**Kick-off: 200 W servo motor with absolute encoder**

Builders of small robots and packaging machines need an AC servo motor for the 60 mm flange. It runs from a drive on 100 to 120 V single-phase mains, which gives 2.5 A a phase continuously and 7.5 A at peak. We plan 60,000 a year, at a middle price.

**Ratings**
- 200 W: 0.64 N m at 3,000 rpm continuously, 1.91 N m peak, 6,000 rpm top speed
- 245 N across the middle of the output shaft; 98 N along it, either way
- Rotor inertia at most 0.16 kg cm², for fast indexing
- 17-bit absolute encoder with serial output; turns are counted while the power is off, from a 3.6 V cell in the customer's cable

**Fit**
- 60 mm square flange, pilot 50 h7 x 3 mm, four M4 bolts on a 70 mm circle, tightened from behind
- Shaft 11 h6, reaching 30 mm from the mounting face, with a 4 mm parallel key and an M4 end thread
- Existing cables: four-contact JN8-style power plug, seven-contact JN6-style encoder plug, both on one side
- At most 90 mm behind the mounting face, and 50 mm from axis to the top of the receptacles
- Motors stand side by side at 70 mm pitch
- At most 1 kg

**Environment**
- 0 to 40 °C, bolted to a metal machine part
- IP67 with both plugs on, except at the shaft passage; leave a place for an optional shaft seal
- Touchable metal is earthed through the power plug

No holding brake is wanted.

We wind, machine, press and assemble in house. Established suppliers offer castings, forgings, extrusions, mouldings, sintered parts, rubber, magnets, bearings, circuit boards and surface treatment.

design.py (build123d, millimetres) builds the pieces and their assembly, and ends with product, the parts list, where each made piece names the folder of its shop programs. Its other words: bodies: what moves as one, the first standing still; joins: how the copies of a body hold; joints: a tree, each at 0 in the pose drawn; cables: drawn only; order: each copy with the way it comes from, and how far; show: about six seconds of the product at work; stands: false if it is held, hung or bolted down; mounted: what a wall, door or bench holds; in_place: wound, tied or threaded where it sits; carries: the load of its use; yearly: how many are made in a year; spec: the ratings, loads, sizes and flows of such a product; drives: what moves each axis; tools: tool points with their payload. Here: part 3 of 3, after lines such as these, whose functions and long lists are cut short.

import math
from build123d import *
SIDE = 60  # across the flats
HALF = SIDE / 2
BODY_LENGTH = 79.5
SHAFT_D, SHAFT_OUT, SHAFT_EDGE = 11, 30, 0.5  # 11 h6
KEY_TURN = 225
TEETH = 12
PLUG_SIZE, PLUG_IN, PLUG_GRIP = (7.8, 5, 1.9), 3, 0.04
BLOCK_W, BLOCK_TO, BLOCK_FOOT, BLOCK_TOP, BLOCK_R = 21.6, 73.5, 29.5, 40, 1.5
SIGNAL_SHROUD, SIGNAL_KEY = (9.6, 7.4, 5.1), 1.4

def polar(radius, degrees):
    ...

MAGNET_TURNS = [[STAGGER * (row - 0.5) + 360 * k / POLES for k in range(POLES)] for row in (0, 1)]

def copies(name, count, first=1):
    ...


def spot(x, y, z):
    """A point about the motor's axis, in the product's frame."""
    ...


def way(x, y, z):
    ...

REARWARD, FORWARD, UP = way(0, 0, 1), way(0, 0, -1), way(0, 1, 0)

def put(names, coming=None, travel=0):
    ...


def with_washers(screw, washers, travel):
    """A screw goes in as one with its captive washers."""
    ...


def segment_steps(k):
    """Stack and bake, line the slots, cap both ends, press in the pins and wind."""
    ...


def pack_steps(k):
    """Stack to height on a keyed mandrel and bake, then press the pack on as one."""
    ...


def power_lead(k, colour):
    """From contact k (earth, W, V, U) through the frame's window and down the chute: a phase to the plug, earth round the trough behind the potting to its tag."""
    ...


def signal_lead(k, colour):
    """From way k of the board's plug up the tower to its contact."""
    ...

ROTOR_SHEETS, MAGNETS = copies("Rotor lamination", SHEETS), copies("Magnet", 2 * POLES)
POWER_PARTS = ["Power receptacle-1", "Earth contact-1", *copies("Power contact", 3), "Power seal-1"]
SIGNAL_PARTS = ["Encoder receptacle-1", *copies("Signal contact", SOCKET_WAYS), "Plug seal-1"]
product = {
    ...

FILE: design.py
    # Supply rails, all from the servo drive in its cabinet, which also holds the stop circuit, the fuse and the dynamic brake:
    # - motor, three phases of 100 V, 2.5 A rated and 7.5 A peak: power receptacle, three leads of 0.34 mm2 (U red, V white, W black),
    #   keyed plug, connection board, four coils in series for each phase, star point on the board;
    # - protective earth: the long contact, a green lead, the tag and its own screw in the rear bracket;
    # - encoder, 5 V 0.1 A, and backup cell, 3.6 V 50 uA: encoder receptacle, seven wires of 0.05 mm2 (5 V, 0 V, cell plus, cell minus,
    #   data, inverted data, shield), keyed plug, encoder board, which feeds the lamp, the detector, the controller, the line driver and the turn counter with 3.3 V.
    #   The cell carries only the sleeping controller and the turn counter, and only while the 5 V is off.
    # The drive guards the winding by its current and time, and trips when the encoder's controller reports 100 C.
    # The joints at the solder cups are sleeved, and the sleeves are left out
    "cables": [
        *[power_lead(k, f"{colour} plastic") for k, colour in enumerate(("green", "black", "white", "red"))],
        *[signal_lead(k, f"{colour} plastic") for k, colour in enumerate(("grey", "purple", "blue", "pink", "red", "black", "white"))],
    ],
    "order": [
        put("Frame-1"),
        {"group": "stator", "steps": [
            *[step for k in range(TEETH) for step in ({"group": f"segment {k + 1}", "steps": segment_steps(k)}, put(f"@segment {k + 1}", REARWARD if k else None, 38))],
            {"group": "ring board", "steps": [put("Connection board-1"), put("Phase socket-1", REARWARD, 3)]}, put("@ring board", REARWARD, 5),
            {"put": ["Potting-1"], "in_place": "poured"}]},
        put("@stator", FORWARD, 45),
        # The receptacle comes with its leads, plug and tag, which slide down the chute; the plug is pressed home while the rear end is open.
        put(POWER_PARTS, UP, 5), put(copies("Receptacle screw", 2), UP, 10), put("Phase plug-1", REARWARD, 6),
        # The earth lead is long enough to screw its tag to the bracket held behind the frame, and lies down in the trough as the bracket closes.
        {"group": "rear end", "steps": [
            put("Rear bracket-1"), put(["Rear bearing outer ring-1", "Rear bearing inner ring-1"], REARWARD, 10), put("Bearing retainer-1", REARWARD, 5),
            put(copies("Retainer screw", 3), REARWARD, 8), put("Earth tag-1", FORWARD, 6), put("Earth screw-1", FORWARD, 8), put("Rear O-ring-1", FORWARD, 5)]},
        put("@rear end", REARWARD, 10), *[step for k in (1, 2, 3, 4) for step in with_washers(f"Bracket screw-{k + 4}", [f"Bracket washer-{k}"], 12)],
        {"group": "rotor", "steps": [
            put("Shaft-1"), put("Balance ring-1", REARWARD, 48), *pack_steps(0), *pack_steps(1),
            *[put(magnet, way(*polar(1, KEY_TURN + angle), 0), 5) for magnet, angle in zip(MAGNETS, MAGNET_TURNS[0] + MAGNET_TURNS[1])], put("Balance ring-2", REARWARD, 22),
            put(["Front bearing inner ring-1", "Front bearing outer ring-1"], FORWARD, 46), put("Key-1", way(*polar(1, KEY_TURN), 0), 5)]},
        put("@rotor", FORWARD, 56),
        {"group": "front end", "steps": [put("Front bracket-1"), put("Front O-ring-1", REARWARD, 6), put("Wave washer-1", REARWARD, 12)]},
        put("@front end", FORWARD, 45), put(copies("Bracket screw", 4), FORWARD, 15),
        {"group": "optics", "steps": [put("Optics holder-1"), put("Lamp-1", FORWARD, 16)]},
        put("@optics", REARWARD, 8),

        {"group": "hub", "steps": [put("Encoder hub-1"), put("Turn-count magnet-1", REARWARD, 4)]},
        put("@hub", REARWARD, 15), put("Hub screw-1", REARWARD, 16),
        # With the shaft turning in its own bearings, a camera centres the disc's tracks within 0.005 and the bond is cured by light.
        # What error is left is measured against a master encoder, and stored on the board with the commutation zero.
        put("Code disc-1", REARWARD, 8),
        {"group": "board", "steps": [put("Encoder board-1"), put(["Detector-1", "Grating-1"], FORWARD, 3), put("Lamp socket-1", FORWARD, 4), put("Board socket-1", REARWARD, 3),
                                     put(copies("Turn latch", 2), FORWARD, 3), put(["Controller-1", "Line driver-1", "Regulator-1"], REARWARD, 3)]},
        put("@board", REARWARD, 6), put(copies("Board screw", 3), REARWARD, 18),
        put("Front gasket-1", REARWARD, 20),
        {"group": "housing", "steps": [put("Encoder housing-1"), put(copies("Plug insert", 4), UP, 5), put(copies("Lid insert", 3), REARWARD, 6), put(SIGNAL_PARTS, UP, 8)]},
        put("@housing", REARWARD, 20), *[step for k in (1, 2) for step in with_washers(f"Lug screw-{k}", [f"Lug spring washer-{k}", f"Lug washer-{k}"], 25)],
        {"put": ["Harness plug-1"], "path": [way(0, PLUG_IN + 1, 0), way(0, 0, 8)]},
        put("Lid gasket-1", REARWARD, 3), put("Lid-1", REARWARD, 5), put(copies("Lid screw", 3), REARWARD, 8),
        *[step for k in (1, 2) for step in with_washers(f"Long screw-{k}", [f"Lid spring washer-{k}", f"Lid washer-{k}"], 28)],
        put("Label-1", way(-1, 0, 0), 3),
    ],
    "show": [{"move": {"shaft": 90}, "seconds": 0.7}, {"move": {"shaft": 180}, "seconds": 0.7}, {"move": {"shaft": -180}, "seconds": 1.2},
             {"move": {"shaft": 1080}, "seconds": 2.6, "steady": True}, {"move": {"shaft": 720}, "seconds": 0.8}],
    "stands": False,
    "mounted": ["Front bracket-1"],
    "carries": [{"on": ["Shaft-1"], "newtons": 245}],
    "spec": {
        "size": [SIDE, SHAFT_OUT + BODY_LENGTH, HALF + BLOCK_TOP + SIGNAL_SHROUD[2]], "grams": 820, "watts": 200,
        "volts": 100,  # three phases from the drive, which holds the fuse
        "ip": 67,  # with both plugs on, and not along the shaft, whose oil seal is an option
        "mates": [["Front bracket-1", "PCD 70"], ["Shaft-1", "M4"]],
        "loads": [{"on": "Shaft-1", "newtons": 245, "way": [0, 0, -1], "at": spot(0, 0, -SHAFT_OUT / 2)},
                  {"on": "Shaft-1", "newtons": 98, "way": FORWARD, "at": spot(0, 0, -SHAFT_OUT)}, {"joint": "shaft", "newton_metres": 1.91}],
    },
}
